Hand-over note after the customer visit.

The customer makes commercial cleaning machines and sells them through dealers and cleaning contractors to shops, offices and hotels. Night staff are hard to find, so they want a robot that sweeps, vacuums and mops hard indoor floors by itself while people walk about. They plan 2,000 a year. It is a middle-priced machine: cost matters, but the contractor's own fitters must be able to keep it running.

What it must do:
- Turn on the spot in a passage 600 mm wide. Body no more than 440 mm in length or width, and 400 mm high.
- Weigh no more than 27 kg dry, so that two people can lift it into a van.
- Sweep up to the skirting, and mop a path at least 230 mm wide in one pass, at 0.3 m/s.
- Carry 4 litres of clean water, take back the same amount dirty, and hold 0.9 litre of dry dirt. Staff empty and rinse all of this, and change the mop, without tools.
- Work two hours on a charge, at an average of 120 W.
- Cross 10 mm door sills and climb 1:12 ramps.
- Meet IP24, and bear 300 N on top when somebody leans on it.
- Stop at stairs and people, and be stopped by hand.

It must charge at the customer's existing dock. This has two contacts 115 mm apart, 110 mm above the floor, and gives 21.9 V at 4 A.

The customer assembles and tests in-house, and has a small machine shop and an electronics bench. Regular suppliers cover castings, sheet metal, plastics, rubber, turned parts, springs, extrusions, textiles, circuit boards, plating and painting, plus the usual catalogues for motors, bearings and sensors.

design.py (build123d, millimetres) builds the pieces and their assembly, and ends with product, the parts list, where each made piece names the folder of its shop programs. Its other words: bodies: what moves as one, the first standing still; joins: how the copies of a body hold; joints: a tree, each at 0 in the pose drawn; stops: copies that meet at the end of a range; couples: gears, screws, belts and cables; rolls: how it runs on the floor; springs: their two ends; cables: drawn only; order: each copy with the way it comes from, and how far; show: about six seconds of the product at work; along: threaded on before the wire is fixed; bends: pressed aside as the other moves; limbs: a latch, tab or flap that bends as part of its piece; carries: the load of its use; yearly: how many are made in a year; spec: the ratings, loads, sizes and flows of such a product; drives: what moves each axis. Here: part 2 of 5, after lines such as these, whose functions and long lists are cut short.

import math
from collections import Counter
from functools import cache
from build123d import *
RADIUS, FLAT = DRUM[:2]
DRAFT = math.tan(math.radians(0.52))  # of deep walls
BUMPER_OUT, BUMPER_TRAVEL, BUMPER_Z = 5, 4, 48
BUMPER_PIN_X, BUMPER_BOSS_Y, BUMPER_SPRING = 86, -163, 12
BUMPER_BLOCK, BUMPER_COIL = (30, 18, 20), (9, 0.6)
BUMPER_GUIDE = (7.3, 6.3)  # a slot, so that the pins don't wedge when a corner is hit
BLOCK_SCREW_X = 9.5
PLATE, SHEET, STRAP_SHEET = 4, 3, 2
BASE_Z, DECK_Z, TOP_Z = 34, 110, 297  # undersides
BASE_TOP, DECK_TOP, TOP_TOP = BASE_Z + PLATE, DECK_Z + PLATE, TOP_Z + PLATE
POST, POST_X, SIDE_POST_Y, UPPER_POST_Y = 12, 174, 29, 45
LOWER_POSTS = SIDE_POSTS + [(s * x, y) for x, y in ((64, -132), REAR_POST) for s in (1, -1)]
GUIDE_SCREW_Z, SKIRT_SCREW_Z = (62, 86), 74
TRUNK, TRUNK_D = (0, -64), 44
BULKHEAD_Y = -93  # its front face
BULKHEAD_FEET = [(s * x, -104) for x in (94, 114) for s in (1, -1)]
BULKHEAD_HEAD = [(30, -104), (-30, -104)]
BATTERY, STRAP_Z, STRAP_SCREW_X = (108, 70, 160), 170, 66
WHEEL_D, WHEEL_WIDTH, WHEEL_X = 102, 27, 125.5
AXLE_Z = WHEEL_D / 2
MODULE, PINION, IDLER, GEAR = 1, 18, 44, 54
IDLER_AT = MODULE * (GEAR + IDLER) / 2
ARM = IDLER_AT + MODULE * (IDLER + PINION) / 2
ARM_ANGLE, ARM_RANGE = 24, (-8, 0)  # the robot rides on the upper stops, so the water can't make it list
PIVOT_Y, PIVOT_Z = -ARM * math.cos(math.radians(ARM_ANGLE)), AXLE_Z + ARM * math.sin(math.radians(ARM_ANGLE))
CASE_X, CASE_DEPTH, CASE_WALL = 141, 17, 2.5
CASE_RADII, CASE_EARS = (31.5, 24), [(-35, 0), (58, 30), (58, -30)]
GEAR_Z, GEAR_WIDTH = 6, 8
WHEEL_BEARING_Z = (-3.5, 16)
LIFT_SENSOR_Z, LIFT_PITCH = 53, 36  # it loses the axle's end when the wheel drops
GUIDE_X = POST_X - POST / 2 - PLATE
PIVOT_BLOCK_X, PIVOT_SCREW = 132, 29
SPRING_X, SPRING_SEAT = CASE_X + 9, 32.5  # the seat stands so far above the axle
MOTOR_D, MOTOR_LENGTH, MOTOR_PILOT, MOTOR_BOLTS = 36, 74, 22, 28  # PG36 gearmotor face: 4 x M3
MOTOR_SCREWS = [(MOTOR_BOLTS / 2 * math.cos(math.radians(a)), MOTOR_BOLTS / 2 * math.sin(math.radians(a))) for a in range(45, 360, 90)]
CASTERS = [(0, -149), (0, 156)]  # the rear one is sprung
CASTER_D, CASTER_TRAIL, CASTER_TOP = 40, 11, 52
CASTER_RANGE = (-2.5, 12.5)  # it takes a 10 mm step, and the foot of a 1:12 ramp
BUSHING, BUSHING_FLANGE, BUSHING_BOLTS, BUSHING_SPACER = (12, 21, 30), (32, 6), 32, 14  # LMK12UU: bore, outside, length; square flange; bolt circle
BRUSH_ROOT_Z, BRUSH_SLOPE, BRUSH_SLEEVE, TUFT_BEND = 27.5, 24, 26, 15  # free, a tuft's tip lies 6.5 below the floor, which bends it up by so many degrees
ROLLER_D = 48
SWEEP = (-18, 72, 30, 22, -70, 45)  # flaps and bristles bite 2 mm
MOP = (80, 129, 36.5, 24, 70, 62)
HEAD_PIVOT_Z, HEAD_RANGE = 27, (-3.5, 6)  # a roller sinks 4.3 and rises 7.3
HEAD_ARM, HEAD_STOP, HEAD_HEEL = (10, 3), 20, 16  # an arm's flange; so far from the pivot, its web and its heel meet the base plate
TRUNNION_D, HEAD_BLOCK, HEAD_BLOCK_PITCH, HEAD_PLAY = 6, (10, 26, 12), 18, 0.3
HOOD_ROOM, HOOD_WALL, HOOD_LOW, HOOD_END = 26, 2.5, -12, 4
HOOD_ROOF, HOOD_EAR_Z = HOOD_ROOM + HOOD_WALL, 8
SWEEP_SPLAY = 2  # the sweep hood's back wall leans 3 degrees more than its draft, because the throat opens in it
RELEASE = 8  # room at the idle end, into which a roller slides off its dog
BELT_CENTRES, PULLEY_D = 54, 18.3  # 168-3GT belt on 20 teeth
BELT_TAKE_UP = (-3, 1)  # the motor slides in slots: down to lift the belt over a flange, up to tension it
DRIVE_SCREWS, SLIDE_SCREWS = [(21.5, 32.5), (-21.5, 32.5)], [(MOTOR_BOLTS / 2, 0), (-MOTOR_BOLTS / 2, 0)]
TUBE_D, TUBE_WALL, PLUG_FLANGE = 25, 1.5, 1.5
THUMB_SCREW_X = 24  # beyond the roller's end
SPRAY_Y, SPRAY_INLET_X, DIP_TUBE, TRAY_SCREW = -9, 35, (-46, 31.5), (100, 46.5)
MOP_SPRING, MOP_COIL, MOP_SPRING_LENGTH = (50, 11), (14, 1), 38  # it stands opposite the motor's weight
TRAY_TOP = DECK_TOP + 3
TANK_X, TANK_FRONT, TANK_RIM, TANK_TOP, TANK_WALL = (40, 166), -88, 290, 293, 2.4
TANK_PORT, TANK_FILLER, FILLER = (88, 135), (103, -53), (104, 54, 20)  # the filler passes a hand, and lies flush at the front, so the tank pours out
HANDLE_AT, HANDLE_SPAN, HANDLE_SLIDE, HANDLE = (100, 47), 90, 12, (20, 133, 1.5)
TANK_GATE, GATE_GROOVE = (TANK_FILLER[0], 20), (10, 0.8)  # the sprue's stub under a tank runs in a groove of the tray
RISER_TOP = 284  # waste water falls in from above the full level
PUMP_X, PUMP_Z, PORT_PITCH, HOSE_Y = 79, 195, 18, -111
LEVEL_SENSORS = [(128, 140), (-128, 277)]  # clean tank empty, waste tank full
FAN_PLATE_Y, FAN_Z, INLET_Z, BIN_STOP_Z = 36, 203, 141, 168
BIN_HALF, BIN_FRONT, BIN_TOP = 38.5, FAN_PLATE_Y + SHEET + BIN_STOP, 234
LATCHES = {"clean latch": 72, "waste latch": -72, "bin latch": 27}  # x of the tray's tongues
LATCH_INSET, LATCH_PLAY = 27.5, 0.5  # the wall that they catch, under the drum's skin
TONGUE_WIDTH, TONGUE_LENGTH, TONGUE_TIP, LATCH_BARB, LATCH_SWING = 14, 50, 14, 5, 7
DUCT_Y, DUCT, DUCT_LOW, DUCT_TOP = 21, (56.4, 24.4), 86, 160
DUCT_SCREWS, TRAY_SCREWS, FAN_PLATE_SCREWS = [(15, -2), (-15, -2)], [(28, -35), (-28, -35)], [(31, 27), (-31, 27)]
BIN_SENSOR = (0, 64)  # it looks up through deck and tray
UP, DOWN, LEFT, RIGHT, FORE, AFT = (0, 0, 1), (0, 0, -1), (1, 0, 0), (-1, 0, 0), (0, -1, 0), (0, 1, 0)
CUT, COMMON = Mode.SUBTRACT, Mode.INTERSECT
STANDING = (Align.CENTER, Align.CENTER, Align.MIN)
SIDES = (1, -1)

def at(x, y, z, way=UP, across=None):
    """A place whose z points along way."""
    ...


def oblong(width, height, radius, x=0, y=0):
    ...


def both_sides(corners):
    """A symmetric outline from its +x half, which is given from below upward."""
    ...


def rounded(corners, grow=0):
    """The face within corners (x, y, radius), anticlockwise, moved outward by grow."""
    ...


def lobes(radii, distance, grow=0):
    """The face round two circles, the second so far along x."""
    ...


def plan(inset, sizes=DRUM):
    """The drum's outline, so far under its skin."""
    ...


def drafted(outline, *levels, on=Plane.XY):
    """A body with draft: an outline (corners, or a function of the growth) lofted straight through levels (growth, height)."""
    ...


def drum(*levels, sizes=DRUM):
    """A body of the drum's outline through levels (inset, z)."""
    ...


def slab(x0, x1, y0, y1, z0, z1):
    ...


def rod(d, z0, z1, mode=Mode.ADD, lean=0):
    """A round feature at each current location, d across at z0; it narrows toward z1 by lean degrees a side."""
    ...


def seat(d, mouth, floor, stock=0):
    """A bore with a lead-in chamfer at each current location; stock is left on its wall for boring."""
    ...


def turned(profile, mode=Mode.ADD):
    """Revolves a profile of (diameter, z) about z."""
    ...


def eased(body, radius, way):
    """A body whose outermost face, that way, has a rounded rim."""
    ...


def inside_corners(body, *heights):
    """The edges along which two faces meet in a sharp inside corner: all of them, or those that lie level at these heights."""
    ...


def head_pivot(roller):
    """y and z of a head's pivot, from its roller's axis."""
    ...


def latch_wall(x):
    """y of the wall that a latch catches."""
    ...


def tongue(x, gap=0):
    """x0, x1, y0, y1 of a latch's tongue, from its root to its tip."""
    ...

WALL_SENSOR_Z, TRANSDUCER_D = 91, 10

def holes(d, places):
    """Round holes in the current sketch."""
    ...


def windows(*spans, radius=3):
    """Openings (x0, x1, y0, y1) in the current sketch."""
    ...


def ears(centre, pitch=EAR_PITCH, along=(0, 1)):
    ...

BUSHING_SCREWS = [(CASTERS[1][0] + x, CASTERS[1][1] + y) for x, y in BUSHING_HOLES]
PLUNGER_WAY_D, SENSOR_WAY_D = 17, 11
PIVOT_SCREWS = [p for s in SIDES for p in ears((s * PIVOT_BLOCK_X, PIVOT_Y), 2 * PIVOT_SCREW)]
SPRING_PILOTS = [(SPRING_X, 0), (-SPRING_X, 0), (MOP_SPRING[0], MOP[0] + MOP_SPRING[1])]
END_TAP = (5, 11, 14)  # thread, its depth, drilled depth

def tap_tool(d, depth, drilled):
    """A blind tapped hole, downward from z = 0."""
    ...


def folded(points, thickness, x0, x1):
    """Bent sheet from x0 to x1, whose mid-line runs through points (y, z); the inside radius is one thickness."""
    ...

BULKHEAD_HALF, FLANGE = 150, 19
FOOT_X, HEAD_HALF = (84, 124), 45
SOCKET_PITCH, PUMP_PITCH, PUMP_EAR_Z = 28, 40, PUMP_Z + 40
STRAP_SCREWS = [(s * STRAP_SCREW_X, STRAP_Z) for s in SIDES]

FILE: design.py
SOCKET_SCREWS = [p for s in SIDES for p in ears((s * TANK_PORT[0], TANK_PORT[1]), SOCKET_PITCH, (1, 0))]
PUMP_SCREWS = [p for s in SIDES for p in ears((s * PUMP_X, PUMP_EAR_Z), PUMP_PITCH, (1, 0))]
LEVEL_SCREWS = [p for sensor in LEVEL_SENSORS for p in ears(sensor, along=(1, 0))]
BULKHEAD_LOW, BULKHEAD_HIGH = DECK_TOP + 8, TOP_Z - 8


def bulkhead_face():
    with BuildSketch() as face:
        with Locations((0, (BULKHEAD_LOW + BULKHEAD_HIGH) / 2)):
            RectangleRounded(2 * BULKHEAD_HALF, BULKHEAD_HIGH - BULKHEAD_LOW, 4)
        holes(13, [(s * TANK_PORT[0], TANK_PORT[1]) for s in SIDES] + LEVEL_SENSORS)
        holes(3, STRAP_SCREWS + SOCKET_SCREWS + PUMP_SCREWS + LEVEL_SCREWS)  # M3
    return face.sketch


def make_bulkhead():
    middle, low, high = BULKHEAD_Y + SHEET / 2, BULKHEAD_LOW, BULKHEAD_HIGH
    with BuildPart() as sheet:
        with BuildSketch(Plane.XZ.offset(-BULKHEAD_Y)):
            add(bulkhead_face())
        extrude(amount=-SHEET)
        for s in SIDES:
            add(folded([(BULKHEAD_Y - FLANGE, DECK_TOP + SHEET / 2), (middle, DECK_TOP + SHEET / 2), (middle, low)], SHEET, *sorted(s * x for x in FOOT_X)))
        add(folded([(middle, high), (middle, TOP_Z - SHEET / 2), (BULKHEAD_Y - FLANGE, TOP_Z - SHEET / 2)], SHEET, -HEAD_HALF, HEAD_HALF))
        with Locations(*BULKHEAD_FEET):
            rod(4.5, DECK_TOP, DECK_TOP + SHEET, CUT)
        with Locations(*BULKHEAD_HEAD):
            rod(3, TOP_Z - SHEET, TOP_Z, CUT)  # M3
    return sheet.part


STRAP_WIDTH, BATTERY_PAD = 20, 3
BATTERY_Y, BATTERY_Z = BULKHEAD_Y - 0.7 * BATTERY_PAD - BATTERY[1] / 2, DECK_TOP + BATTERY_PAD  # the strap squeezes the pad
STRAP_LEG = BATTERY[0] / 2 + 0.5 + STRAP_SHEET / 2
STRAP_HALF = [(STRAP_SCREW_X + 7, STRAP_SHEET / 2), (STRAP_LEG, STRAP_SHEET / 2), (STRAP_LEG, BULKHEAD_Y - BATTERY_Y + BATTERY[1] / 2 + STRAP_SHEET / 2)]
BATTERY_PAD_SIZE, BATTERY_MAT_SIZE = (BATTERY[0] - 8, BATTERY[2] - 20), (BATTERY[0] - 4, BATTERY[1] - 4)
BATTERY_MAT_HOLE = (0, CASTERS[0][1] - BATTERY_Y)  # clears the caster's screw


def make_battery_strap():
    """x runs up the battery; y across it; z away from the bulkhead."""
    with BuildPart() as strap:
        add(folded([(-y, z) for y, z in STRAP_HALF] + STRAP_HALF[::-1], STRAP_SHEET, -STRAP_WIDTH / 2, STRAP_WIDTH / 2))
        with Locations(*[(0, s * STRAP_SCREW_X) for s in SIDES]):
            rod(3.4, 0, STRAP_SHEET, CUT)
    return strap.part


def make_battery_pad():
    with BuildPart() as pad:
        with BuildSketch():
            RectangleRounded(*BATTERY_PAD_SIZE, 6)
        extrude(amount=BATTERY_PAD)
    return pad.part


def make_battery_mat():
    with BuildPart() as mat:
        with BuildSketch():
            RectangleRounded(*BATTERY_MAT_SIZE, 6)
            holes(12, [BATTERY_MAT_HOLE])
        extrude(amount=BATTERY_PAD)
    return mat.part


def make_bumper_block():
    with BuildPart() as block:
        Box(*BUMPER_BLOCK, align=STANDING)
        with BuildSketch(Plane.XZ):
            with Locations((0, BUMPER_Z - BASE_TOP)):
                SlotOverall(*BUMPER_GUIDE)
        extrude(amount=BUMPER_BLOCK[1], both=True, mode=CUT)
        with Locations(*[(s * BLOCK_SCREW_X, 0) for s in SIDES]):
            rod(4, 0, BUMPER_BLOCK[2], CUT)  # M4
    return block.part


def coil_spring(coil, length):
    """coil: outside diameter and wire."""
    with BuildPart() as spring:
        rod(coil[0], 0, length)
        rod(coil[0] - 2 * coil[1], 0, length, CUT)
    return spring.part


def make_bumper_spring():
    return coil_spring(BUMPER_COIL, BUMPER_SPRING)


PILLAR_D, STEM_TAP = 30, (8, 15, 19)


def make_caster_pillar():
    length = DECK_Z - CASTER_TOP
    with BuildPart() as pillar:
        rod(PILLAR_D, 0, length)
        chamfer(pillar.edges().filter_by(GeomType.CIRCLE), 0.5)
        with Locations(at(0, 0, length)):
            add(tap_tool(*END_TAP), mode=CUT)
        with Locations(at(0, 0, 0, DOWN)):
            add(tap_tool(*STEM_TAP), mode=CUT)
    return pillar.part


SEAT_WASHER, KEEPER = (8.4, 30, 1.5), (5.3, 15, 1.2)  # under and over the rear caster's plunger: they end its travel
BUSHING_TOP, PLUNGER_LOW = DECK_Z - BUSHING_SPACER, CASTER_TOP + SEAT_WASHER[2]
PLUNGER_D, PLUNGER_LENGTH = BUSHING[0], BUSHING_TOP - CASTER_RANGE[0] - PLUNGER_LOW
CASTER_COIL, CASTER_SPRING_LENGTH = (26, 1.6), BUSHING_TOP - BUSHING_FLANGE[1] - PLUNGER_LOW


def make_caster_plunger():
    with BuildPart() as plunger:
        rod(PLUNGER_D, 0, PLUNGER_LENGTH)
        chamfer(plunger.edges().filter_by(GeomType.CIRCLE), 0.5)
        with Locations(at(0, 0, PLUNGER_LENGTH)):
            add(tap_tool(*END_TAP), mode=CUT)
        with Locations(at(0, 0, 0, DOWN)):
            add(tap_tool(*STEM_TAP), mode=CUT)
    return plunger.part


def make_caster_spring():
    return coil_spring(CASTER_COIL, CASTER_SPRING_LENGTH)


# ---------------------------------------------------------------- wheel module but for the tyre
# Its pieces have z outboard along the axle, from the gearcase's inner face, and x toward the pivot.

SLEEVE_D, SLEEVE_LENGTH, COVER, SPIGOT_D, BOSS_D = 42, 18, 3, 10, 27
GUIDE_AT = GUIDE_X - CASE_X
AXLE_END, AXLE_FLAT_END, GEAR_FLAT, HUB_FLAT = -23, WHEEL_BEARING_Z[0] + 0.2, 5, 3.8
WHEEL_AT = WHEEL_X - CASE_X
RIM_D = 86
HOUSING_6900, HOUSING_688, BORING_STOCK = 21.94, 15.95, 0.3  # bored after moulding, for a press fit
PIN_SEAT = 5.95  # the idler's pin is shut in between two such blind holes


def case_outline(grow):
    return lobes(CASE_RADII, ARM, grow)


def spring_pocket(grow, floor, z0):
    """The spring's seat, level when the arm stands as drawn."""
    box = [(7.6, floor, 0.6), (7.6, SPRING_SEAT + 9, 0), (-7.6, SPRING_SEAT + 9, 0), (-7.6, floor, 0.6)]
    return drafted(box, (grow, z0), (grow + 0.14, CASE_DEPTH)).rotate(Axis.Z, -ARM_ANGLE)


def spring_block():
    """Its top leans 3.5 degrees: there the mould shuts across the open seat."""
    low, high = (rounded(oblong(20 + 2 * grow, 9 + top, 0, 0, SPRING_SEAT + 0.5 + top / 2)) for grow, top in ((-0.15, -0.5), (0, 0.55)))
    return Solid.make_loft([low.outer_wire(), Pos(0, 0, CASE_DEPTH) * high.outer_wire()], ruled=True).rotate(Axis.Z, -ARM_ANGLE)


def gearcase_room():
    return eased(drafted(case_outline, (-CASE_WALL - 0.25, 3), (-CASE_WALL, CASE_DEPTH)), CASE_WALL / 2, DOWN)


def gearcase_body():
    with BuildPart() as body:
        add(drafted(case_outline, (-0.3, 0), (0, CASE_DEPTH)))
        add(spring_block())
        with Locations(*CASE_EARS):
            rod(7.6, CASE_DEPTH, 0, lean=0.6)
        add(drafted(oblong(6, 4, 0, -32), (-0.2, 0), (0, CASE_DEPTH)))
        for s in SIDES:
            add(drafted(oblong(4, 5, 0, CASE_EARS[1][0], s * 27), (-0.2, 0), (0, CASE_DEPTH)))
    return body.part


def make_right_gearcase(stock=0):
    with BuildPart() as case:
        add(gearcase_body())
        add(gearcase_room(), mode=CUT)
        rod(BOSS_D + 0.4, 0, WHEEL_BEARING_Z[0] - 2, lean=1)
        with Locations((ARM, 0)):
            rod(SLEEVE_D, 0, -SLEEVE_LENGTH, lean=0.52)
        with Locations((IDLER_AT, 0)):
            rod(11, 3, GEAR_Z - 0.3, lean=1)
        fillet(inside_corners(case.part, 0, 3), 1)
        add(drafted(oblong(16, 5, 2, 1.5, SPRING_SEAT), (0.2, 2), (0, CASE_DEPTH)).rotate(Axis.Z, -ARM_ANGLE))  # a full wall under the spring's seat
        add(spring_pocket(0, SPRING_SEAT + 0.07, 1.6), mode=CUT)
        seat(HOUSING_6900, 3, WHEEL_BEARING_Z[0], stock)  # 6900 bearing
        rod(18, WHEEL_BEARING_Z[0] - 2, 0, CUT)
        with Locations((IDLER_AT, 0)):
            seat(PIN_SEAT, GEAR_Z - 0.3, 1.5)
        with Locations((ARM, 0)):
            rod(MOTOR_D + 0.4, 0, -SLEEVE_LENGTH, CUT, -0.52)
            rod(MOTOR_PILOT + 0.1, 0, 3, CUT)
            with Locations(*MOTOR_SCREWS):
                rod(3.4, 0, 3, CUT)
        with Locations(*CASE_EARS):
            rod(2.4, CASE_DEPTH, 3, CUT, 0.5)
    return case.part


def make_left_gearcase(stock=0):
    return mirror(make_right_gearcase(stock), Plane.XZ)


def make_gearcase_cover(stock=0):
    outside = CASE_DEPTH + COVER
    with BuildPart() as cover:
        with BuildSketch(Plane.XY.offset(CASE_DEPTH)):
            add(case_outline(0))
            with Locations(*CASE_EARS):
                Circle(3.8)
            with Locations((-32, 0), *[(CASE_EARS[1][0], s * 27) for s in SIDES]):
                Rectangle(5, 5)
            holes(3.2, CASE_EARS)
        extrude(amount=COVER)
        rod(BOSS_D, outside, GUIDE_AT + PLATE - 0.5, lean=0.6)  # runs in the guide plate's slot
        rod(BOSS_D, CASE_DEPTH, WHEEL_BEARING_Z[1] - 0.5)
        seat(HOUSING_6900, WHEEL_BEARING_Z[1] - 0.5, WHEEL_BEARING_Z[1] + 6, stock)  # 6900 bearing
        rod(18, outside, WHEEL_BEARING_Z[1] + 8, CUT)
        with Locations((IDLER_AT, 0)):
            rod(11, CASE_DEPTH, GEAR_Z + GEAR_WIDTH + 0.3, lean=1)
            seat(PIN_SEAT, GEAR_Z + GEAR_WIDTH + 0.3, CASE_DEPTH + 1)
        with Locations((ARM, 0)):
            rod(16, outside, GUIDE_AT - 0.3, lean=1)
            rod(SPIGOT_D, GUIDE_AT - 0.3, GUIDE_AT + PLATE, lean=0.5)
            rod(10.5, CASE_DEPTH, outside + 0.3, CUT)
            rod(4.5, outside, GUIDE_AT + PLATE - 2, CUT, 1)
    return cover.part


def gear_outline(teeth, backlash=0.1):
    """Involute teeth of 20 degrees; one points along x."""
    pitch = MODULE * teeth / 2
    base, tip, root = pitch * math.cos(math.radians(20)), pitch + MODULE, pitch - 1.25 * MODULE

    def half(r):
        pressure = math.acos(base / max(r, base))
        return (math.pi * MODULE / 2 - backlash) / (2 * pitch) + math.tan(math.radians(20)) - math.radians(20) - math.tan(pressure) + pressure

    def point(r, angle):
        return Vector(r * math.cos(angle), r * math.sin(angle))

    edges, step = [], 2 * math.pi / teeth
    for k in range(teeth):
        a = k * step
        edges += [Edge.make_three_point_arc(*(point(r, a - half(r)) for r in (root, pitch, tip))),
                  Edge.make_line(point(tip, a - half(tip)), point(tip, a + half(tip))),
                  Edge.make_three_point_arc(*(point(r, a + half(r)) for r in (tip, pitch, root))),
                  Edge.make_line(point(root, a + half(root)), point(root, a + step - half(root)))]
    return Face(Wire(edges))


def flatted(d, flat):
    """A round with one flat, which faces +y."""
    reach = math.sqrt(d * d / 4 - flat * flat)
    return Face(Wire([Edge.make_three_point_arc((-reach, flat), (0, -d / 2), (reach, flat)), Edge.make_line((reach, flat), (-reach, flat))]))


def gear(teeth, bore):
    with BuildPart() as wheel:
        with BuildSketch():
            add(gear_outline(teeth))
            add(bore, mode=CUT)
        extrude(amount=GEAR_WIDTH)
    return wheel.part


def make_pinion():
    return gear(PINION, flatted(8.06, 3.03))


def make_wheel_gear():
    return gear(GEAR, flatted(11.97, GEAR_FLAT))


def make_idler():
    return gear(IDLER, Face(Wire.make_circle(3.05)))


AXLE_SHOULDERS = (WHEEL_BEARING_Z[0] + 6, WHEEL_BEARING_Z[1] - 0.1)
AXLE_TIP = WHEEL_BEARING_Z[1] + 5.5
SEAT_6900 = 10.01  # m5
AXLE_PROFILE = [(9, AXLE_END), (SEAT_6900, AXLE_END + 0.5), (SEAT_6900, AXLE_SHOULDERS[0]), (12, AXLE_SHOULDERS[0]), (12, AXLE_SHOULDERS[1] - 0.5), (11, AXLE_SHOULDERS[1]),
                (SEAT_6900, AXLE_SHOULDERS[1]), (SEAT_6900, AXLE_TIP - 0.5), (9, AXLE_TIP)]


def make_axle():
    with BuildPart() as axle:
        turned([(0, AXLE_END), *AXLE_PROFILE, (0, AXLE_TIP)])
        add([slab(-7, 7, HUB_FLAT, 7, AXLE_END, AXLE_FLAT_END), slab(-7, 7, GEAR_FLAT + 0.02, 7, GEAR_Z, AXLE_SHOULDERS[1])], mode=CUT)
        with Locations(at(0, 0, AXLE_END, DOWN)):
            add(tap_tool(*END_TAP), mode=CUT)
    return axle.part


def make_wheel_hub():
    half = WHEEL_WIDTH / 2
    with BuildPart() as hub:
        # rim and web; the rim's crown and its bead keep the tyre
        turned([(15, -1.5), (RIM_D - 6.4, -1.5), (RIM_D - 6, -half), (RIM_D - 0.4, -half), (RIM_D, -1.5), (RIM_D + 3, -1.4), (RIM_D + 3, 0), (RIM_D + 2.9, 1.4), (RIM_D, 1.5),
                (RIM_D - 0.4, half), (RIM_D - 6, half), (RIM_D - 6.4, 1.5), (15, 1.5)])
        # boss; the hub screw clamps its nose on the bearing's inner ring
        end, nose = AXLE_END - WHEEL_AT - 0.3, WHEEL_BEARING_Z[0] - WHEEL_AT
        turned([(0, end), (16.6, end), (17, 0), (16.6, nose - 2.5), (13.2, nose - 2.5), (13, nose), (0, nose)])
        fillet([edge for edge in inside_corners(hub.part, -1.5, 1.5) if edge.radius < RIM_D / 2 - 1], 1.5)
        spoke = drafted(oblong(33, 2.2, 0, 24), (-0.12, -7), (0, 0), (-0.12, 7))
        add([spoke.rotate(Axis.Z, 60 * k) for k in range(6)])
        fillet([edge for edge in inside_corners(hub.part, -1.5, 1.5) if edge.length < RIM_D], 0.7)  # the spokes' roots
        add(drafted(lambda grow: flatted(10.1 + 2 * grow, HUB_FLAT + 0.05 + grow), (0.1, -half), (0, -2.5), (0, 2.5), (0.1, half)), mode=CUT)
    return hub.part


def make_tyre():
    half = WHEEL_WIDTH / 2
    with BuildPart() as tyre:
        turned([(RIM_D - 0.4, -half), (WHEEL_D - 2, -half), (WHEEL_D, -half + 1), (WHEEL_D, half - 1), (WHEEL_D - 2, half), (RIM_D - 0.4, half),
                (RIM_D, 1.5), (RIM_D + 3, 1.5), (RIM_D + 3, -1.5), (RIM_D, -1.5)])
        notches = [slab(WHEEL_D / 2 - 2, WHEEL_D / 2 + 1, -1, 1, s * 1.5, s * (half + 1)).rotate(Axis.Z, 15 * k + 3.75 * s) for s in SIDES for k in range(24)]
        add(notches, mode=CUT)
    return tyre.part


def make_pivot_block():
    """x runs along the robot, y up, z along the pivot."""
    top, half = DECK_Z - PIVOT_Z, 8
    with BuildPart() as block:
        turned([(40, -half), (49.6, -half), (50, 0), (49.6, half), (40, half)])
        add([drafted(oblong(18, 3, 0, s * (PIVOT_SCREW - 4), top - 1.5), (-0.08, -half), (0, 0), (-0.08, half)) for s in SIDES])
        add(drafted(both_sides([(23, 0, 0), (PIVOT_SCREW, top - 12, 0), (PIVOT_SCREW, top - 1, 0)]), (0, -1.5), (0, 1.5)))
        seats = [at(s * PIVOT_SCREW, top, 0, AFT) for s in SIDES]
        with Locations(*seats):
            rod(9, -1, -9.5)
            rod(5, 0, -7, CUT)  # M4 insert
        seat(SLEEVE_D + 0.45, half, -half)
        seat(SLEEVE_D + 0.45, -half, 0)
    return block.part


def make_guide_plate():
    """x runs along the robot, y up from the floor."""
    low, high = ARM_RANGE
    outline = [(-24, 22, 10), (24, 22, 10), (SIDE_POST_Y + 9, 52, 6), (SIDE_POST_Y + 9, DECK_Z - 4, 4), (-45, DECK_Z - 4, 10),
               (PIVOT_Y - 11, PIVOT_Z + 10, 8), (PIVOT_Y - 11, PIVOT_Z - 9, 8)]
    with BuildPart() as plate:
        with BuildSketch():
            add(rounded(outline))
            holes(SPIGOT_D + 0.25, [(PIVOT_Y, PIVOT_Z)])
            slot = Edge.make_circle(ARM, Plane((PIVOT_Y, PIVOT_Z)), -ARM_ANGLE + low + 0.15, -ARM_ANGLE + high - 0.15)
            SlotArc(slot, BOSS_D + 0.4, mode=CUT)
            holes(4, [(s * SIDE_POST_Y, z) for s in SIDES for z in GUIDE_SCREW_Z])  # M4
            holes(3, ears((0, WALL_SENSOR_Z), along=(1, 0)) + ears((0, LIFT_SENSOR_Z), LIFT_PITCH, (1, 0)))  # M3
        extrude(amount=PLATE)
    return plate.part


SPRING_LENGTH, WHEEL_COIL = DECK_Z - AXLE_Z - SPRING_SEAT, (14, 1.4)


def make_wheel_spring():
    return coil_spring(WHEEL_COIL, SPRING_LENGTH)


# ---------------------------------------------------------------- side brushes

BRUSH_LOW, BRUSH_TOP, TUFT_D, TUFT_ROOT = 21.5, 31, 3.5, 13
FELT_SEAL = (6, 12, 4)  # squeezed to 3
ARMS = [Rot(0, 0, 120 * k) * Pos(0, 0, BRUSH_ROOT_Z) * Rot(0, 90 + BRUSH_SLOPE, 0) for k in range(3)]  # z runs out along a tuft


def make_brush_hub():
    with BuildPart() as hub:
        turned([(0, BRUSH_LOW + 1), (8, BRUSH_LOW + 1), (8.4, BRUSH_LOW), (21.6, BRUSH_LOW), (22, BRUSH_LOW + 2.5), (21.4, BRUSH_TOP), (17.6, BRUSH_TOP), (17.2, BRUSH_LOW + 3),
                (10.8, BRUSH_LOW + 3), (10.4, BRUSH_TOP), (0, BRUSH_TOP)])
        sleeve = drafted([(3, -3.2, 0), (3, 3.2, 0), (0, 3.4, 0), (-3, 3.2, 1), (-3, -3.2, 1), (0, -3.4, 0)], (0, 7.8), (0, BRUSH_SLEEVE))
        half = TUFT_D / 2 + 0.03
        channel = drafted([(4, -half - 0.1, 0), (4, half + 0.1, 0), (-half, half, 1.7), (-half, -half, 1.7)], (0, TUFT_ROOT), (0, BRUSH_SLEEVE + 1))  # the tuft is potted in it
        add([arm * sleeve for arm in ARMS])
        add([arm * channel for arm in ARMS], mode=CUT)
        add(Solid.extrude(Pos(0, 0, BRUSH_LOW + 3) * flatted(6.1, 2.05), (0, 0, 10)), mode=CUT)
        rod(3.4, BRUSH_LOW, BRUSH_TOP, CUT)
    return hub.part


def make_felt_seal():
    with BuildPart() as seal:
        rod(FELT_SEAL[1], 0, FELT_SEAL[2])
        rod(FELT_SEAL[0], 0, FELT_SEAL[2], CUT)
    return seal.part


# ---------------------------------------------------------------- sweep and mop modules
# Hoods stand about their roller's axis. The drive's pieces have z outward from the hood's end, and y toward the motor.

def between_ends(roller):
    """What lies between a hood's end walls."""
    return drafted(oblong(2 * roller[1] + 2 + RELEASE, 200, 0, RELEASE / 2), ((2 * HOOD_ROOM + 1) * DRAFT, -HOOD_ROOM), (0, HOOD_ROOM + 1))


def splay(roller):
    return SWEEP_SPLAY if roller == SWEEP else 0


def hood_room(roller):
    behind, lean = roller[2], (HOOD_ROOM - HOOD_LOW) * DRAFT
    section = [(behind + 9, -HOOD_ROOM, 0), (behind + 9, HOOD_LOW, 0), (behind + lean + splay(roller), HOOD_LOW, 0), (behind, HOOD_ROOM, 3), (-HOOD_ROOM + lean, HOOD_ROOM, 12),
               (-HOOD_ROOM, HOOD_LOW, 0), (-HOOD_ROOM - 9, HOOD_LOW, 0), (-HOOD_ROOM - 9, -HOOD_ROOM, 0)]
    return drafted(section, (0, -200), (0, 200), on=Plane.YZ) & between_ends(roller)


def head_arm(length):
    """An arm about its pivot; y runs so far toward the hood's wall."""
    (droop, lift), room = map(math.radians, HEAD_RANGE), BASE_Z - HEAD_PIVOT_Z
    heel, stop = (room + HEAD_HEEL * math.sin(droop)) / math.cos(droop), room * math.cos(lift) - HEAD_STOP * math.sin(lift)
    web = [(-HEAD_HEEL - 0.3, 0, 0), (-4, -8, 3), (length - 4, -8, 3), (length - 1, 0, 0), (length + 1, 0, 0), (length + 1, 20, 0),
           (HEAD_STOP + 2, stop, 0), (HEAD_STOP, stop, 0), (-HEAD_HEEL, heel, 0)]
    flange = drafted(oblong(HEAD_ARM[0], length + 6, 0, 0, length / 2 - 2), (0, 0), (-0.05, HEAD_ARM[1]))
    return flange + (drafted(web, (0, -2), (0, 2), on=Plane.YZ) & drafted(oblong(3, 200, 0), (-0.1, -9), (0, 0), (-0.22, 21)))


def hood(roller, keel=()):
    """keel: corners (y, z, radius) of its end walls below the rim."""
    _, half, behind, _, reach, arm_x = roller
    end, back, (_, pivot), ear = half + HOOD_END, behind + HOOD_WALL, head_pivot(roller), half + THUMB_SCREW_X
    lean, widest = (pivot - HOOD_LOW) * DRAFT, back + 0.3 + splay(roller)
    section = [(widest - lean, HOOD_LOW, 0), (widest, pivot, 0), (back, HOOD_ROOF, 5), (-HOOD_ROOF + 0.3, HOOD_ROOF, 13.5), (-HOOD_ROOF, pivot, 0), (-HOOD_ROOF + lean, HOOD_LOW, 0), *keel]
    arm = head_arm(abs(reach) - (back if reach > 0 else HOOD_ROOF))
    with BuildPart() as body:
        add(drafted(section, (0, -end), (0, end + RELEASE), on=Plane.YZ))
        add(drafted(oblong(2 * end + RELEASE + 20, 200, 0, RELEASE / 2 - 10), (-0.32, -HOOD_ROOM), (0, HOOD_EAR_Z), (-0.2, HOOD_ROOF + 1)), mode=COMMON)
        add([Pos(s * arm_x, reach, pivot) * Rot(0, 0, 180 * (reach > 0)) * arm for s in SIDES])
        with Locations(*[at(s * arm_x, reach, pivot, (s, 0, 0)) for s in SIDES]):
            tip = HEAD_ARM[0] / 2 + HEAD_BLOCK[0]
            rod(TRUNNION_D, 0, tip - 0.5)
            rod(TRUNNION_D, tip - 0.5, tip, lean=45)
        for y, z in DRIVE_SCREWS:
            add(drafted(oblong(3, 9, 0, -end + 1.5, y), (0.1, HOOD_EAR_Z + 1), (-0.1, z + 4.5)) & slab(-end, 0, -50, 50, 0, 50))
        # ear for the idle bracket, with its web
        add(drafted(oblong(THUMB_SCREW_X - 6, 14, 2, ear - THUMB_SCREW_X / 2 + 7.5), (0, HOOD_EAR_Z), (-0.05, HOOD_EAR_Z + 3)))
        gusset = [(ear - 14, HOOD_EAR_Z + 1, 0), (ear - 3, HOOD_EAR_Z + 1, 0), (ear - 3, HOOD_EAR_Z + 6, 0), (ear - 14, HOOD_EAR_Z + 16, 0)]
        add(drafted(gusset, (0, -2), (0, 2), on=Plane.XZ) & drafted(oblong(400, 2, 0), (0, HOOD_EAR_Z), (-0.16, HOOD_EAR_Z + 17)))
        with Locations((ear, 0)):
            rod(8, HOOD_EAR_Z + 1, HOOD_EAR_Z + 6.5, lean=1)
            rod(4, HOOD_EAR_Z, HOOD_EAR_Z + 5, CUT)  # M3 insert
        add(hood_room(roller), mode=CUT)
        with Locations(at(-end, 0, 0, LEFT)):
            rod(22.3, 0, HOOD_END, CUT)
            with Locations(*DRIVE_SCREWS):
                rod(3.4, 0, HOOD_END, CUT)
        add(drafted(both_sides([(5.6, -HOOD_ROOM, 0), (5.3, 5.3, 5.2)]), (0, half), (0, end + RELEASE + 1), on=Plane.YZ), mode=CUT)  # the idle pin drops out here
    return body.part


def make_head_block():
    with BuildPart() as block:
        Box(*HEAD_BLOCK, align=STANDING)
        with Locations(at(0, 0, HEAD_PIVOT_Z - BASE_Z + HEAD_BLOCK[2], LEFT)):
            rod(TRUNNION_D + 0.2, -HEAD_BLOCK[0], HEAD_BLOCK[0], CUT)
        with Locations(*ears((0, 0), HEAD_BLOCK_PITCH)):
            rod(3.4, 0, HEAD_BLOCK[2], CUT)
    return block.part


THROAT, THROAT_WALL, COLLAR = oblong(DUCT[0] - 4.4, DUCT[1] - 4.4, 1, 0, DUCT_Y - SWEEP[0]), 2.1, 6
RAMP_Z, RAMP_WALL, SKI = -3, 3, 12  # where the ramp leaves the roller's room, and its upright thickness; half length of the skis


def over_ramp(lower=0):
    """All that lies over the throat's 45 degree ramp."""
    y, z = SWEEP[2], RAMP_Z - lower
    return drafted([(y - 5, z - 5, 0), (y + 45, z + 45, 0), (y - 5, z + 45, 0)], (0, -40), (0, 40), on=Plane.YZ)


def suction_mouth():
    return drafted(THROAT, (-0.4, RAMP_Z - 5), (0, HOOD_ROOF + COLLAR)) & over_ramp()


def make_sweep_hood():
    """It rides on its end walls; the roller flings the dirt up the rear lip and the ramp into the throat."""
    floor, (_, pivot) = -SWEEP[3], head_pivot(SWEEP)
    throat = drafted(THROAT, (THROAT_WALL + 0.15, RAMP_Z - 5), (THROAT_WALL + 0.28, pivot), (THROAT_WALL, HOOD_ROOF + COLLAR)) & over_ramp(RAMP_WALL)
    with BuildPart() as part:
        add(hood(SWEEP, [(-SKI, floor, 8), (SKI, floor, 8)]))
        add(throat - hood_room(SWEEP))
        add(suction_mouth(), mode=CUT)
    return part.part


BOOT_LOW, BOOT_FOLD, BOOT_WALL = SWEEP[3] + HOOD_ROOF + 0.5, 4, 1.4
BOOT_STRETCH = 0.62  # a side: 5% across the collar

def boot_body(grow, tight=0):
    cuff = BOOT_LOW + COLLAR
    folds = [(BOOT_FOLD * (k % 2) - 0.1, cuff + k * BOOT_FOLD) for k in range(1, 6)]
    levels = [(-0.1 - tight, BOOT_LOW), (-0.1 - tight, cuff), *folds, (0.5, DUCT_LOW - 5), (1.8, DUCT_LOW - 1), (1.85, DUCT_LOW + COLLAR)]
    return drafted(oblong(*DUCT, 3, 0, DUCT_Y), *[(out + grow, z) for out, z in levels])


def make_duct_boot():
    """A bellows from the floating hood's collar to the duct; its lower cuff is stretched over the collar, and pulls off with the head."""
    with BuildPart() as boot:
        add(boot_body(BOOT_WALL))
        add(boot_body(0, BOOT_STRETCH), mode=CUT)
    return boot.part


SPRAY_HALF, SPRAY_INLET_TOP, JETS, JET_PITCH = 122, 14, 9, 27
TRAY_BOSSES = ears((0, TRAY_SCREW[1]), 2 * TRAY_SCREW[0], (1, 0))
BLADE_TOP, MOP_BACK = head_pivot(MOP)[1], MOP[2] + HOOD_WALL + 0.3
MOP_SPRING_SEAT = DECK_Z - MOP_SPRING_LENGTH - MOP[3]


def tray_room():
    """Tray and scraper close the mop hood's back."""
    return slab(-200, 200, HOOD_ROOM, 60, -HOOD_ROOM, BLADE_TOP) & between_ends(MOP)


def make_mop_hood():
    with BuildPart() as part:
        add(hood(MOP))
        at_end_walls = [edge for edge in inside_corners(part.part) if 0 < abs((edge @ 0.5).X - RELEASE / 2) - MOP[1] - RELEASE / 2 < 1.5]
        fillet([edge for edge in at_end_walls if (edge @ 0.5).Z < HOOD_ROOM + 0.1], HOOD_WALL / 2)
        add(tray_room() & slab(-200, 200, 0, MOP_BACK + 0.5, -50, 50), mode=CUT)
        with Locations((0, SPRAY_Y)), GridLocations(JET_PITCH, 0, JETS, 1):
            rod(1.2, HOOD_ROOM - 1, HOOD_ROOF, CUT)
        with Locations(*ears((0, SPRAY_Y), 2 * SPRAY_HALF - 12, (1, 0))):  # they locate the spray bar
            rod(6.7, HOOD_ROOF - 1, HOOD_ROOF + 1, lean=2)
        with Locations(DIP_TUBE):
            rod(10, HOOD_ROOM + 0.5, HOOD_ROOF + 5, lean=1)
            seat(DIP_D + 0.1, HOOD_ROOF + 5, HOOD_ROOM - 2)
        with Locations(MOP_SPRING):
            rod(15, HOOD_ROOF - 1, MOP_SPRING_SEAT, lean=1)
            rod(MOP_COIL[0] - 2 * MOP_COIL[1] - 0.6, MOP_SPRING_SEAT, MOP_SPRING_SEAT + 4, lean=3)
            rod(9.6, HOOD_ROOM - 1, MOP_SPRING_SEAT + 1.5, CUT, 2.5)
        for x, y in TRAY_BOSSES:
            add(drafted(oblong(2.4, 6, 0, x, y - 5.5), (0, BLADE_TOP), (-0.1, BLADE_TOP + 6)))
        with Locations(*TRAY_BOSSES):
            rod(8, BLADE_TOP, BLADE_TOP + 6.5, lean=1)
            rod(4, BLADE_TOP, BLADE_TOP + 5, CUT)  # M3 insert
    return part.part


def make_mop_spring():
    return coil_spring(MOP_COIL, MOP_SPRING_LENGTH)


def spray_channel():
    return drafted(oblong(2 * SPRAY_HALF - 4, 7, 3), (0, -1), (-0.1, 2.9))


def make_spray_bar():
    with BuildPart() as bar:
        add(drafted(oblong(2 * SPRAY_HALF, 11, 5), (0, 0), (-0.15, 4.6)))
        with Locations((SPRAY_INLET_X, 0)):
            rod(6.1, 4, SPRAY_INLET_TOP, lean=0.55)  # for hose of 5 bore
            rod(3.6, 2.5, SPRAY_INLET_TOP, CUT, 0.6)
        add(spray_channel(), mode=CUT)
    return bar.part


# The pile rises from the floor past the tray's lip and the scraper, is wetted at the top, and comes down in front
TRAY_FRONT, TRAY_LOW, TRAY_LIP, TRAY_WALL, TRAY_EAR = 24, HOOD_LOW - 2, -3.5, 1.6, 2
BLADE_EDGE, BLADE, SCREEN_Z, SCREEN = 22.5, 1, -7, 1
TRAY_RIM, TRAY_MIDDLE = BLADE_TOP - BLADE, (TRAY_FRONT + MOP_BACK) / 2
TRAY_OUTLINE = oblong(2 * MOP[1] + 1, MOP_BACK - TRAY_FRONT, 3, 0, TRAY_MIDDLE)
TRAY_STEP = TRAY_WALL + 1  # the wall under the screen's ledge
DIP_PASS_D = 7.5  # screen and scraper come off over the strainer


def trough():
    sump = oblong(2 * MOP[1] + 1 - 2 * TRAY_STEP, MOP_BACK - TRAY_FRONT - 2 * TRAY_STEP, 1.4, 0, TRAY_MIDDLE)
    ledge = eased(drafted(sump, (-0.1, TRAY_LOW + 1.8), (0, SCREEN_Z)), 1, DOWN)
    mouth = drafted([(MOP[1] - 2.5, 20, 0), (MOP[1] - 2.5, TRAY_MIDDLE, 0), (2.5 - MOP[1], TRAY_MIDDLE, 0), (2.5 - MOP[1], 20, 0)], (0, TRAY_LIP), (0.6, TRAY_RIM + 1))  # its ends lean 5 degrees
    return ledge + drafted(TRAY_OUTLINE, (-TRAY_WALL - 0.1, SCREEN_Z), (-TRAY_WALL, TRAY_RIM + 1)) + mouth


def make_mop_tray():
    with BuildPart() as tray:
        add(eased(drafted(TRAY_OUTLINE, (-0.16, TRAY_LOW), (0, TRAY_RIM)), 2.5, DOWN))
        with BuildSketch(Plane.XY.offset(TRAY_RIM)):
            with Locations(*[(x, y - 1.5) for x, y in TRAY_BOSSES]):
                RectangleRounded(14, 14, 1)
            holes(3.4, TRAY_BOSSES)
        extrude(amount=-TRAY_EAR)
        add(trough(), mode=CUT)
    return tray.part


def make_tray_screen():
    """It keeps lint off the strainer, and lifts out for rinsing."""
    with BuildPart() as screen:
        with BuildSketch():
            add(rounded(TRAY_OUTLINE, -TRAY_WALL - 0.4))
            holes(DIP_PASS_D, [DIP_TUBE])
            holes(2, [(x, TRAY_MIDDLE + y) for x in range(-123, 124, 6) for y in (-2.2, 2.2) if abs(x - DIP_TUBE[0]) > 6])
        extrude(amount=SCREEN)
    return screen.part


def make_scraper():
    """The tray's thumb screws clamp it under the hood."""
    with BuildPart() as blade:
        with BuildSketch():
            with Locations((0, (BLADE_EDGE + MOP_BACK) / 2)):
                RectangleRounded(2 * MOP[1], MOP_BACK - BLADE_EDGE, 1)
            with Locations(*[(x, y - 3) for x, y in TRAY_BOSSES]):
                RectangleRounded(12, 16, 3)
            holes(3.4, TRAY_BOSSES)
            holes(DIP_PASS_D, [DIP_TUBE])
        extrude(amount=BLADE)
    return blade.part


DIP_D, DIP_WALL, DIP_LOW, DIP_TOP = 6, 0.5, TRAY_LOW + 4.5, HOOD_ROOF + 13


def make_dip_tube():
    with BuildPart() as tube:
        rod(DIP_D, 0, DIP_TOP - DIP_LOW)
        rod(DIP_D - 2 * DIP_WALL, 0, DIP_TOP - DIP_LOW, CUT)
    return tube.part


# The rear lip is a scoop that skims the floor; the front lip leaves 3 mm, through which the air comes in at about 20 m/s
LIP_LENGTH, LIP, LIP_TOP, LIP_GAP = 2 * SWEEP[1] + RELEASE, 1.5, -5, 3
LIP_ROOT, LIP_TIP = SWEEP[2] + SWEEP_SPLAY, 0.2 - SWEEP[3]
LIP_SEAT = LIP_ROOT + HOOD_WALL + 0.2
LIP_SECTION = [(17, LIP_TIP), (18.5, LIP_TIP), (LIP_ROOT + 1, HOOD_LOW - LIP), (LIP_SEAT + LIP, HOOD_LOW - LIP), (LIP_SEAT + LIP, LIP_TOP), (LIP_SEAT, LIP_TOP),
               (LIP_SEAT, HOOD_LOW), (LIP_ROOT, HOOD_LOW)]
FRONT_LIP_HEIGHT = LIP_TOP + SWEEP[3] - LIP_GAP
FRONT_LIP = oblong(LIP_LENGTH, FRONT_LIP_HEIGHT, 1)


def make_sweep_lip():
    with BuildPart() as lip:
        with BuildSketch(Plane.YZ):
            Polygon(*LIP_SECTION, align=None)
        extrude(amount=LIP_LENGTH / 2, both=True)
    return lip.part


def make_front_lip():
    with BuildPart() as lip:
        with BuildSketch():
            add(rounded(FRONT_LIP))
        extrude(amount=LIP)
    return lip.part


DRIVE_PLATE, ROLLER_BEARING_Z, PULLEY_Z, PULLEY_WIDTH, COVER_TOP = 3, (-3, 4), 9, 10, 22


def drive_outline(grow):
    return Rot(0, 0, 90) * lobes((14, 19.5), BELT_CENTRES, grow)


def drive_flange(z0, z1):
    with BuildPart() as flange:
        with BuildSketch(Plane.XY.offset(z0)):
            add(drive_outline(0))
            with Locations((0, DRIVE_SCREWS[0][1])):
                SlotCenterToCenter(2 * DRIVE_SCREWS[0][0], 9)
            holes(3.4, DRIVE_SCREWS)
        extrude(amount=z1 - z0)
    return flange.part


def make_drive_plate(stock=0):
    with BuildPart() as plate:
        add(drive_flange(0, DRIVE_PLATE))
        rod(22.1, 0, ROLLER_BEARING_Z[0], lean=1)
        rod(22, DRIVE_PLATE, PULLEY_Z, lean=1)
        rod(13.4, ROLLER_BEARING_Z[0], PULLEY_Z, CUT)
        seat(HOUSING_688, ROLLER_BEARING_Z[0], ROLLER_BEARING_Z[0] + 5, stock)  # 688 bearings
        seat(HOUSING_688, PULLEY_Z, ROLLER_BEARING_Z[1], stock)
        slack, taut = BELT_TAKE_UP
        with BuildSketch():
            with Locations((0, BELT_CENTRES + (slack + taut) / 2)):
                SlotCenterToCenter(taut - slack, MOTOR_PILOT + 0.1, rotation=90)
                with Locations(*SLIDE_SCREWS):
                    SlotCenterToCenter(taut - slack, 3.2, rotation=90)
        extrude(amount=DRIVE_PLATE, mode=CUT)
    return plate.part


def belt_room():
    return eased(drafted(drive_outline, (-1.7, DRIVE_PLATE - 1), (-2, COVER_TOP - 2)), 1, UP)


def make_belt_cover():
    with BuildPart() as cover:
        add(drive_flange(DRIVE_PLATE, DRIVE_PLATE + 2))
        add(eased(drafted(drive_outline, (-0.02, DRIVE_PLATE + 2), (-0.3, COVER_TOP)), 3, UP))
        add(belt_room(), mode=CUT)
    return cover.part


DOG, DOG_END, STUB_END = 10, -12, PULLEY_Z + PULLEY_WIDTH
SEAT_688 = 8.01  # m5
STUB_PROFILE = [(9.6, DOG_END), (11.6, DOG_END + 1), (11.6, ROLLER_BEARING_Z[0] - 1), (9.8, ROLLER_BEARING_Z[0] - 1), (9.8, ROLLER_BEARING_Z[0]), (SEAT_688, ROLLER_BEARING_Z[0]),
                (SEAT_688, STUB_END - 0.5), (7, STUB_END)]


def make_stub_shaft():
    with BuildPart() as shaft:
        with BuildSketch(Plane.XY.offset(DOG_END)):
            RegularPolygon(DOG / 2, 6, major_radius=False)
        extrude(amount=STUB_END - DOG_END)
        turned([(0, DOG_END), *STUB_PROFILE, (0, STUB_END)], COMMON)
        add(slab(-5, 5, 3, 5, PULLEY_Z + 1, STUB_END), mode=CUT)
    return shaft.part


def tube(half):
    with BuildPart() as length:
        rod(TUBE_D, PLUG_FLANGE - half, half - PLUG_FLANGE)
        rod(TUBE_D - 2 * TUBE_WALL, -half, half, CUT)
    return length.part


def make_sweep_tube():
    return tube(SWEEP[1])


def make_mop_tube():
    return tube(MOP[1])


PLUG_D = TUBE_D - 2 * TUBE_WALL - 0.1  # bonded


def make_drive_plug():
    """z runs into the tube from the roller's end."""
    with BuildPart() as plug:
        turned([(0, 0), (30, 0), (30, PLUG_FLANGE), (PLUG_D, PLUG_FLANGE), (PLUG_D, 8.5), (PLUG_D - 1, 10), (18.8, 10), (18.5, 2.5), (15, 2.5), (14.7, 10), (0, 10)])
        fillet(inside_corners(plug.part, 2.5), 0.8)
        add(drafted(lambda grow: Face(Wire.make_polygon([Vector((DOG / 2 + grow) / math.cos(math.pi / 6), 0).rotate(Axis.Z, 60 * k) for k in range(6)])), (0.2, 0), (0.1, 8.5)), mode=CUT)
        fillet(inside_corners(plug.part, 8.5), 0.7)
    return plug.part


IDLE_SEAT = 6


def make_idle_plug(stock=0):
    with BuildPart() as plug:
        turned([(0, 0), (30, 0), (30, PLUG_FLANGE), (PLUG_D, PLUG_FLANGE), (PLUG_D, 8.5), (PLUG_D - 1, 10), (0, 10)])
        seat(HOUSING_688, 0, IDLE_SEAT, stock)  # 688 bearing
        rod(13.4, IDLE_SEAT, 8, CUT)
    return plug.part


FLAP_ROOT = 29


def make_sweep_sleeve():
    length = 2 * (SWEEP[1] - PLUG_FLANGE)
    with BuildPart() as sleeve:
        with BuildSketch(Plane.XY.offset(-length / 2)):
            Circle(FLAP_ROOT / 2)
            with PolarLocations(0, 3):
                Polygon((FLAP_ROOT / 2 - 1, -1.3), (ROLLER_D / 2, -0.6), (ROLLER_D / 2, 0.6), (FLAP_ROOT / 2 - 1, 1.3), align=None)
            with PolarLocations(FLAP_ROOT / 2, 3, 60):
                Rectangle(1, 5)  # lands for the bristle strips
            Circle(TUBE_D / 2, mode=CUT)
        extrude(amount=length)
    return sleeve.part


IDLE_FACE, BRACKET = HOOD_END + RELEASE + 0.5, 2  # beyond the roller's end
BRACKET_HALF, BRACKET_TOP = 7, HOOD_EAR_Z - BRACKET / 2
BRACKET_LINE = [(IDLE_FACE + BRACKET / 2, -8), (IDLE_FACE + BRACKET / 2, BRACKET_TOP), (THUMB_SCREW_X + 4.5, BRACKET_TOP)]
IDLE_PIN_PROFILE, IDLE_PIN_TAP = [(7, -6), (SEAT_688, -5.5), (SEAT_688, -1), (10, -1), (10, IDLE_FACE)], (4, 8, 11)


def make_idle_pin():
    with BuildPart() as pin:
        turned([(0, -6), *IDLE_PIN_PROFILE, (0, IDLE_FACE)])
        with Locations((0, 0, IDLE_FACE)):
            add(tap_tool(*IDLE_PIN_TAP), mode=CUT)
    return pin.part


def make_idle_bracket():
    """y runs outward from the roller's end; z up from its axis."""
    with BuildPart() as bracket:
        add(folded(BRACKET_LINE, BRACKET, -BRACKET_HALF, BRACKET_HALF))
        with Locations(at(0, IDLE_FACE, 0, AFT)):
            rod(4.5, 0, BRACKET, CUT)
        with Locations((0, THUMB_SCREW_X)):
            rod(3.4, BRACKET_TOP - 1, BRACKET_TOP + 1, CUT)
    return bracket.part


# ---------------------------------------------------------------- tanks, bin and air path

def barb(x):
    """A latch's barb: square toward the wall that it catches, with a ramp behind for the drawer and for a finger."""
    x0, x1, _, tip = tongue(x, -0.3)
    outline = [(x1, latch_wall(x1) + LATCH_PLAY, 0), (x1, tip, 0), (x0, tip, 0), (x0, latch_wall(x0) + LATCH_PLAY, 0)]
    ramp = [(tip - 30, TRAY_TOP - 2, 0), (tip + 1, TRAY_TOP - 2, 0), (tip + 1, TRAY_TOP - 0.3, 0), (tip - 9, TRAY_TOP + LATCH_BARB, 0), (tip - 30, TRAY_TOP + LATCH_BARB, 0)]
    cores = [drafted(oblong(2.7, 40, 0, x + s * 2.7, tip - 10), (0, TRAY_TOP), (0.1, TRAY_TOP + LATCH_BARB + 1)) for s in SIDES]
    return (drafted(outline, (0, TRAY_TOP - 1), (-0.08, TRAY_TOP + LATCH_BARB + 1)) & drafted(ramp, (0, x0 - 1), (0, x1 + 1), on=Plane.YZ)) - cores


def make_tank_tray():
    with BuildPart() as tray:
        with BuildSketch(Plane.XY.offset(DECK_TOP)):
            add(plan(6.5))
            with Locations((0, TANK_FRONT + 150)):
                RectangleRounded(2 * TANK_X[1] + 3, 300, 6, mode=COMMON)
            windows((-DUCT[0] / 2 - 3.3, DUCT[0] / 2 + 3.3, DUCT_Y - DUCT[1] / 2 - 3.3, FAN_PLATE_Y + 1), radius=1)
            windows((-BIN_HALF + 1.8, BIN_HALF - 1.8, FAN_PLATE_Y - 0.2, FAN_PLATE_Y + SHEET + 0.2), radius=0.5)
            windows((-30, 30, TANK_FRONT - 5, TRUNK[1] + 24))
            holes(10.5, LOWER_POSTS[-2:] + SPRING_PILOTS + PIVOT_SCREWS[::2])
            holes(PLUNGER_WAY_D, CASTERS[1:])
            holes(SENSOR_WAY_D, [BIN_SENSOR])
            holes(4.5, DUCT_SCREWS + TRAY_SCREWS)
            holes(5, BUSHING_SCREWS)  # room for their tips
            for x in LATCHES.values():  # a slot round each tongue
                x0, x1, root, tip = tongue(x)
                windows((x0 - 2, x1 + 2, root, tip + 2), radius=0.9)
                with Locations((x, (root + tip) / 2 - 1)):
                    Rectangle(TONGUE_WIDTH, tip - root + 2)
        extrude(amount=TRAY_TOP - DECK_TOP)
        add([barb(x) for x in LATCHES.values()])
        for s in SIDES:
            groove = oblong(GATE_GROOVE[0], RADIUS, 4, s * TANK_GATE[0], TANK_GATE[1] + (RADIUS - GATE_GROOVE[0]) / 2)
            add(drafted(groove, (0, TRAY_TOP - GATE_GROOVE[1]), (0.8, TRAY_TOP)), mode=CUT)
        for s in SIDES:  # rails
            add(drafted(oblong(2, 256, 0.9, s * (BIN_HALF + 1.4), 48), (0, TRAY_TOP - 1), (-0.15, TRAY_TOP + 7)))
            add(drafted(oblong(2, 150, 0.9, s * TANK_X[1], 10), (0, TRAY_TOP - 1), (-0.15, TRAY_TOP + 7)))
    return tray.part


def tank_body(inset, low, high):
    box = [(TANK_X[1], TANK_FRONT, 26), (TANK_X[1], 250, 0), (TANK_X[0], 250, 0), (TANK_X[0], TANK_FRONT, 10)]
    levels = [(inset + abs(TANK_RIM - z) * DRAFT, z) for z in (low, high)]
    return drafted(box, *[(-under, z) for under, z in levels]) & drum(*[(under + 0.2, z) for under, z in levels])


def tank_grip(grow):
    """The finger well under the tank's back; the latch stands in it."""
    return drafted(oblong(58, 120, 0, 92, 170), (grow + 0.5, TRAY_TOP - 1), (grow, 162 + grow)) - drum((LATCH_INSET + grow, TRAY_TOP - 2), (LATCH_INSET + grow - 0.5, 170))


def tank_room():
    return tank_body(TANK_WALL, TRAY_TOP + TANK_WALL, TANK_RIM) - tank_grip(TANK_WALL)


def make_left_tank():
    with BuildPart() as tank:
        add(tank_body(0, TRAY_TOP, TANK_RIM))
        add(tank_room(), mode=CUT)
        lip = slab(0, 200, 0, 200, 143, 170) - drum((4, 142), (4.3, 171))
        add(tank_grip(0) - lip, mode=CUT)
        with Locations(at(TANK_PORT[0], TANK_FRONT, TANK_PORT[1], AFT)):
            rod(12.3, 0, 6, CUT)  # for the valve's M12 x 1
    return tank.part


def make_right_tank():
    return mirror(make_left_tank(), Plane.YZ)


HANDLE_WELL, HANDLE_FLOOR, HANDLE_BOSS_D = oblong(46, HANDLE[1] + 3, 6, *HANDLE_AT), TANK_TOP - 9, 6.4
HANDLE_Z = HANDLE_FLOOR + 2  # a fingertip gets under the strap
HANDLE_BOSS_TOP, HANDLE_BOSSES = HANDLE_Z + HANDLE[2] + 0.4, ears(HANDLE_AT, HANDLE_SPAN)


def handle_well(grow):
    return drafted(HANDLE_WELL, (grow - 0.2, HANDLE_FLOOR - grow), (grow, TANK_TOP))


def make_left_tank_lid():
    with BuildPart() as lid:
        add(tank_body(0, TANK_RIM, TANK_TOP))
        add(tank_body(TANK_WALL + 0.2, TANK_RIM - 2.5, TANK_RIM) - tank_body(TANK_WALL + 2, TANK_RIM - 3, TANK_RIM))  # locates it for welding
        add(drafted(oblong(*FILLER, *TANK_FILLER), (0, TANK_RIM), (0, TANK_TOP)), mode=CUT)
        add(handle_well(TANK_WALL))
        add(handle_well(0), mode=CUT)
        with Locations(*HANDLE_BOSSES):
            rod(9, HANDLE_FLOOR, HANDLE_Z, lean=3)
            rod(HANDLE_BOSS_D, HANDLE_Z, HANDLE_BOSS_TOP, lean=1)
            rod(HANDLE_BOSS_D, HANDLE_FLOOR - 1, HANDLE_BOSS_TOP - 11.5, lean=1)
            rod(2.3, HANDLE_BOSS_TOP, HANDLE_BOSS_TOP - 9.5, CUT, 0.52)
    return lid.part


def make_right_tank_lid():
    return mirror(make_left_tank_lid(), Plane.YZ)


HANDLE_SLOTS = [oblong(HANDLE_BOSS_D + 0.4, HANDLE_SLIDE + HANDLE_BOSS_D + 0.4, 3.3, 0, s * (HANDLE_SPAN + HANDLE_SLIDE) / 2) for s in SIDES]


def make_tank_handle():
    """A strap: its slots slide on the lid's bosses as it is pulled up."""
    with BuildPart() as strap:
        with BuildSketch():
            add(rounded(oblong(*HANDLE[:2], 6)))
            add([rounded(slot) for slot in HANDLE_SLOTS], mode=CUT)
        extrude(amount=HANDLE[2])
    return strap.part


CAP_TOP, CAP_VENT = 2.5, (30, 0)


def make_tank_cap():
    outline = oblong(*FILLER)
    with BuildPart() as cap:
        add(drafted(outline, (3, 0), (3, CAP_TOP)))
        add(drafted(oblong(16, 18, 4, 0, FILLER[1] / 2 + 6), (0, 0), (0, CAP_TOP)))  # pull tab, over the handle's well
        add(drafted(outline, (-1.2, -6), (0.6, -4), (0.6, 0)) - drafted(outline, (-3, -6), (-3.2, 0)))
        with Locations(CAP_VENT):
            rod(1.5, 0, CAP_TOP, CUT)
    return cap.part


RISER_BEND, RISER_LEG = 15, 13


def make_riser():
    """It starts in the valve's stem; y runs into the tank."""
    bend, height = RISER_BEND, RISER_TOP - TANK_PORT[1]
    with BuildPart() as tube:
        with BuildLine(Plane.YZ) as line:
            FilletPolyline((0, 0), (RISER_LEG + bend, 0), (RISER_LEG + bend, height), (2 * (RISER_LEG + bend), height), radius=bend)
        with BuildSketch(Plane.XZ):
            Circle(DIP_D / 2)
            Circle(DIP_D / 2 - DIP_WALL, mode=CUT)
        sweep(path=line.line)
    return tube.part


BIN_WALL, BIN_LID, BIN_CORD = 2.2, 3, 2
BIN_BACK = BIN_FRONT + BIN_LID
BIN_Z, BIN_SPIGOT, SPIGOT_LENGTH = (TRAY_TOP + BIN_TOP) / 2, BIN_WALL + 0.25, 8
BIN_GROOVE, GROOVE_Y = BIN_WALL + 0.88 * BIN_CORD, (BIN_BACK + 3, BIN_BACK + 5.7)  # the lid's O-ring is squeezed by 12%
BIN_OUTLINE = oblong(2 * BIN_HALF, BIN_TOP - TRAY_TOP, 10, 0, BIN_Z)
BIN_TAB, BIN_KEY = (30, 8), (10, 2)  # width and height of the pull tab; width and length of the key behind it, so the lid goes on one way only
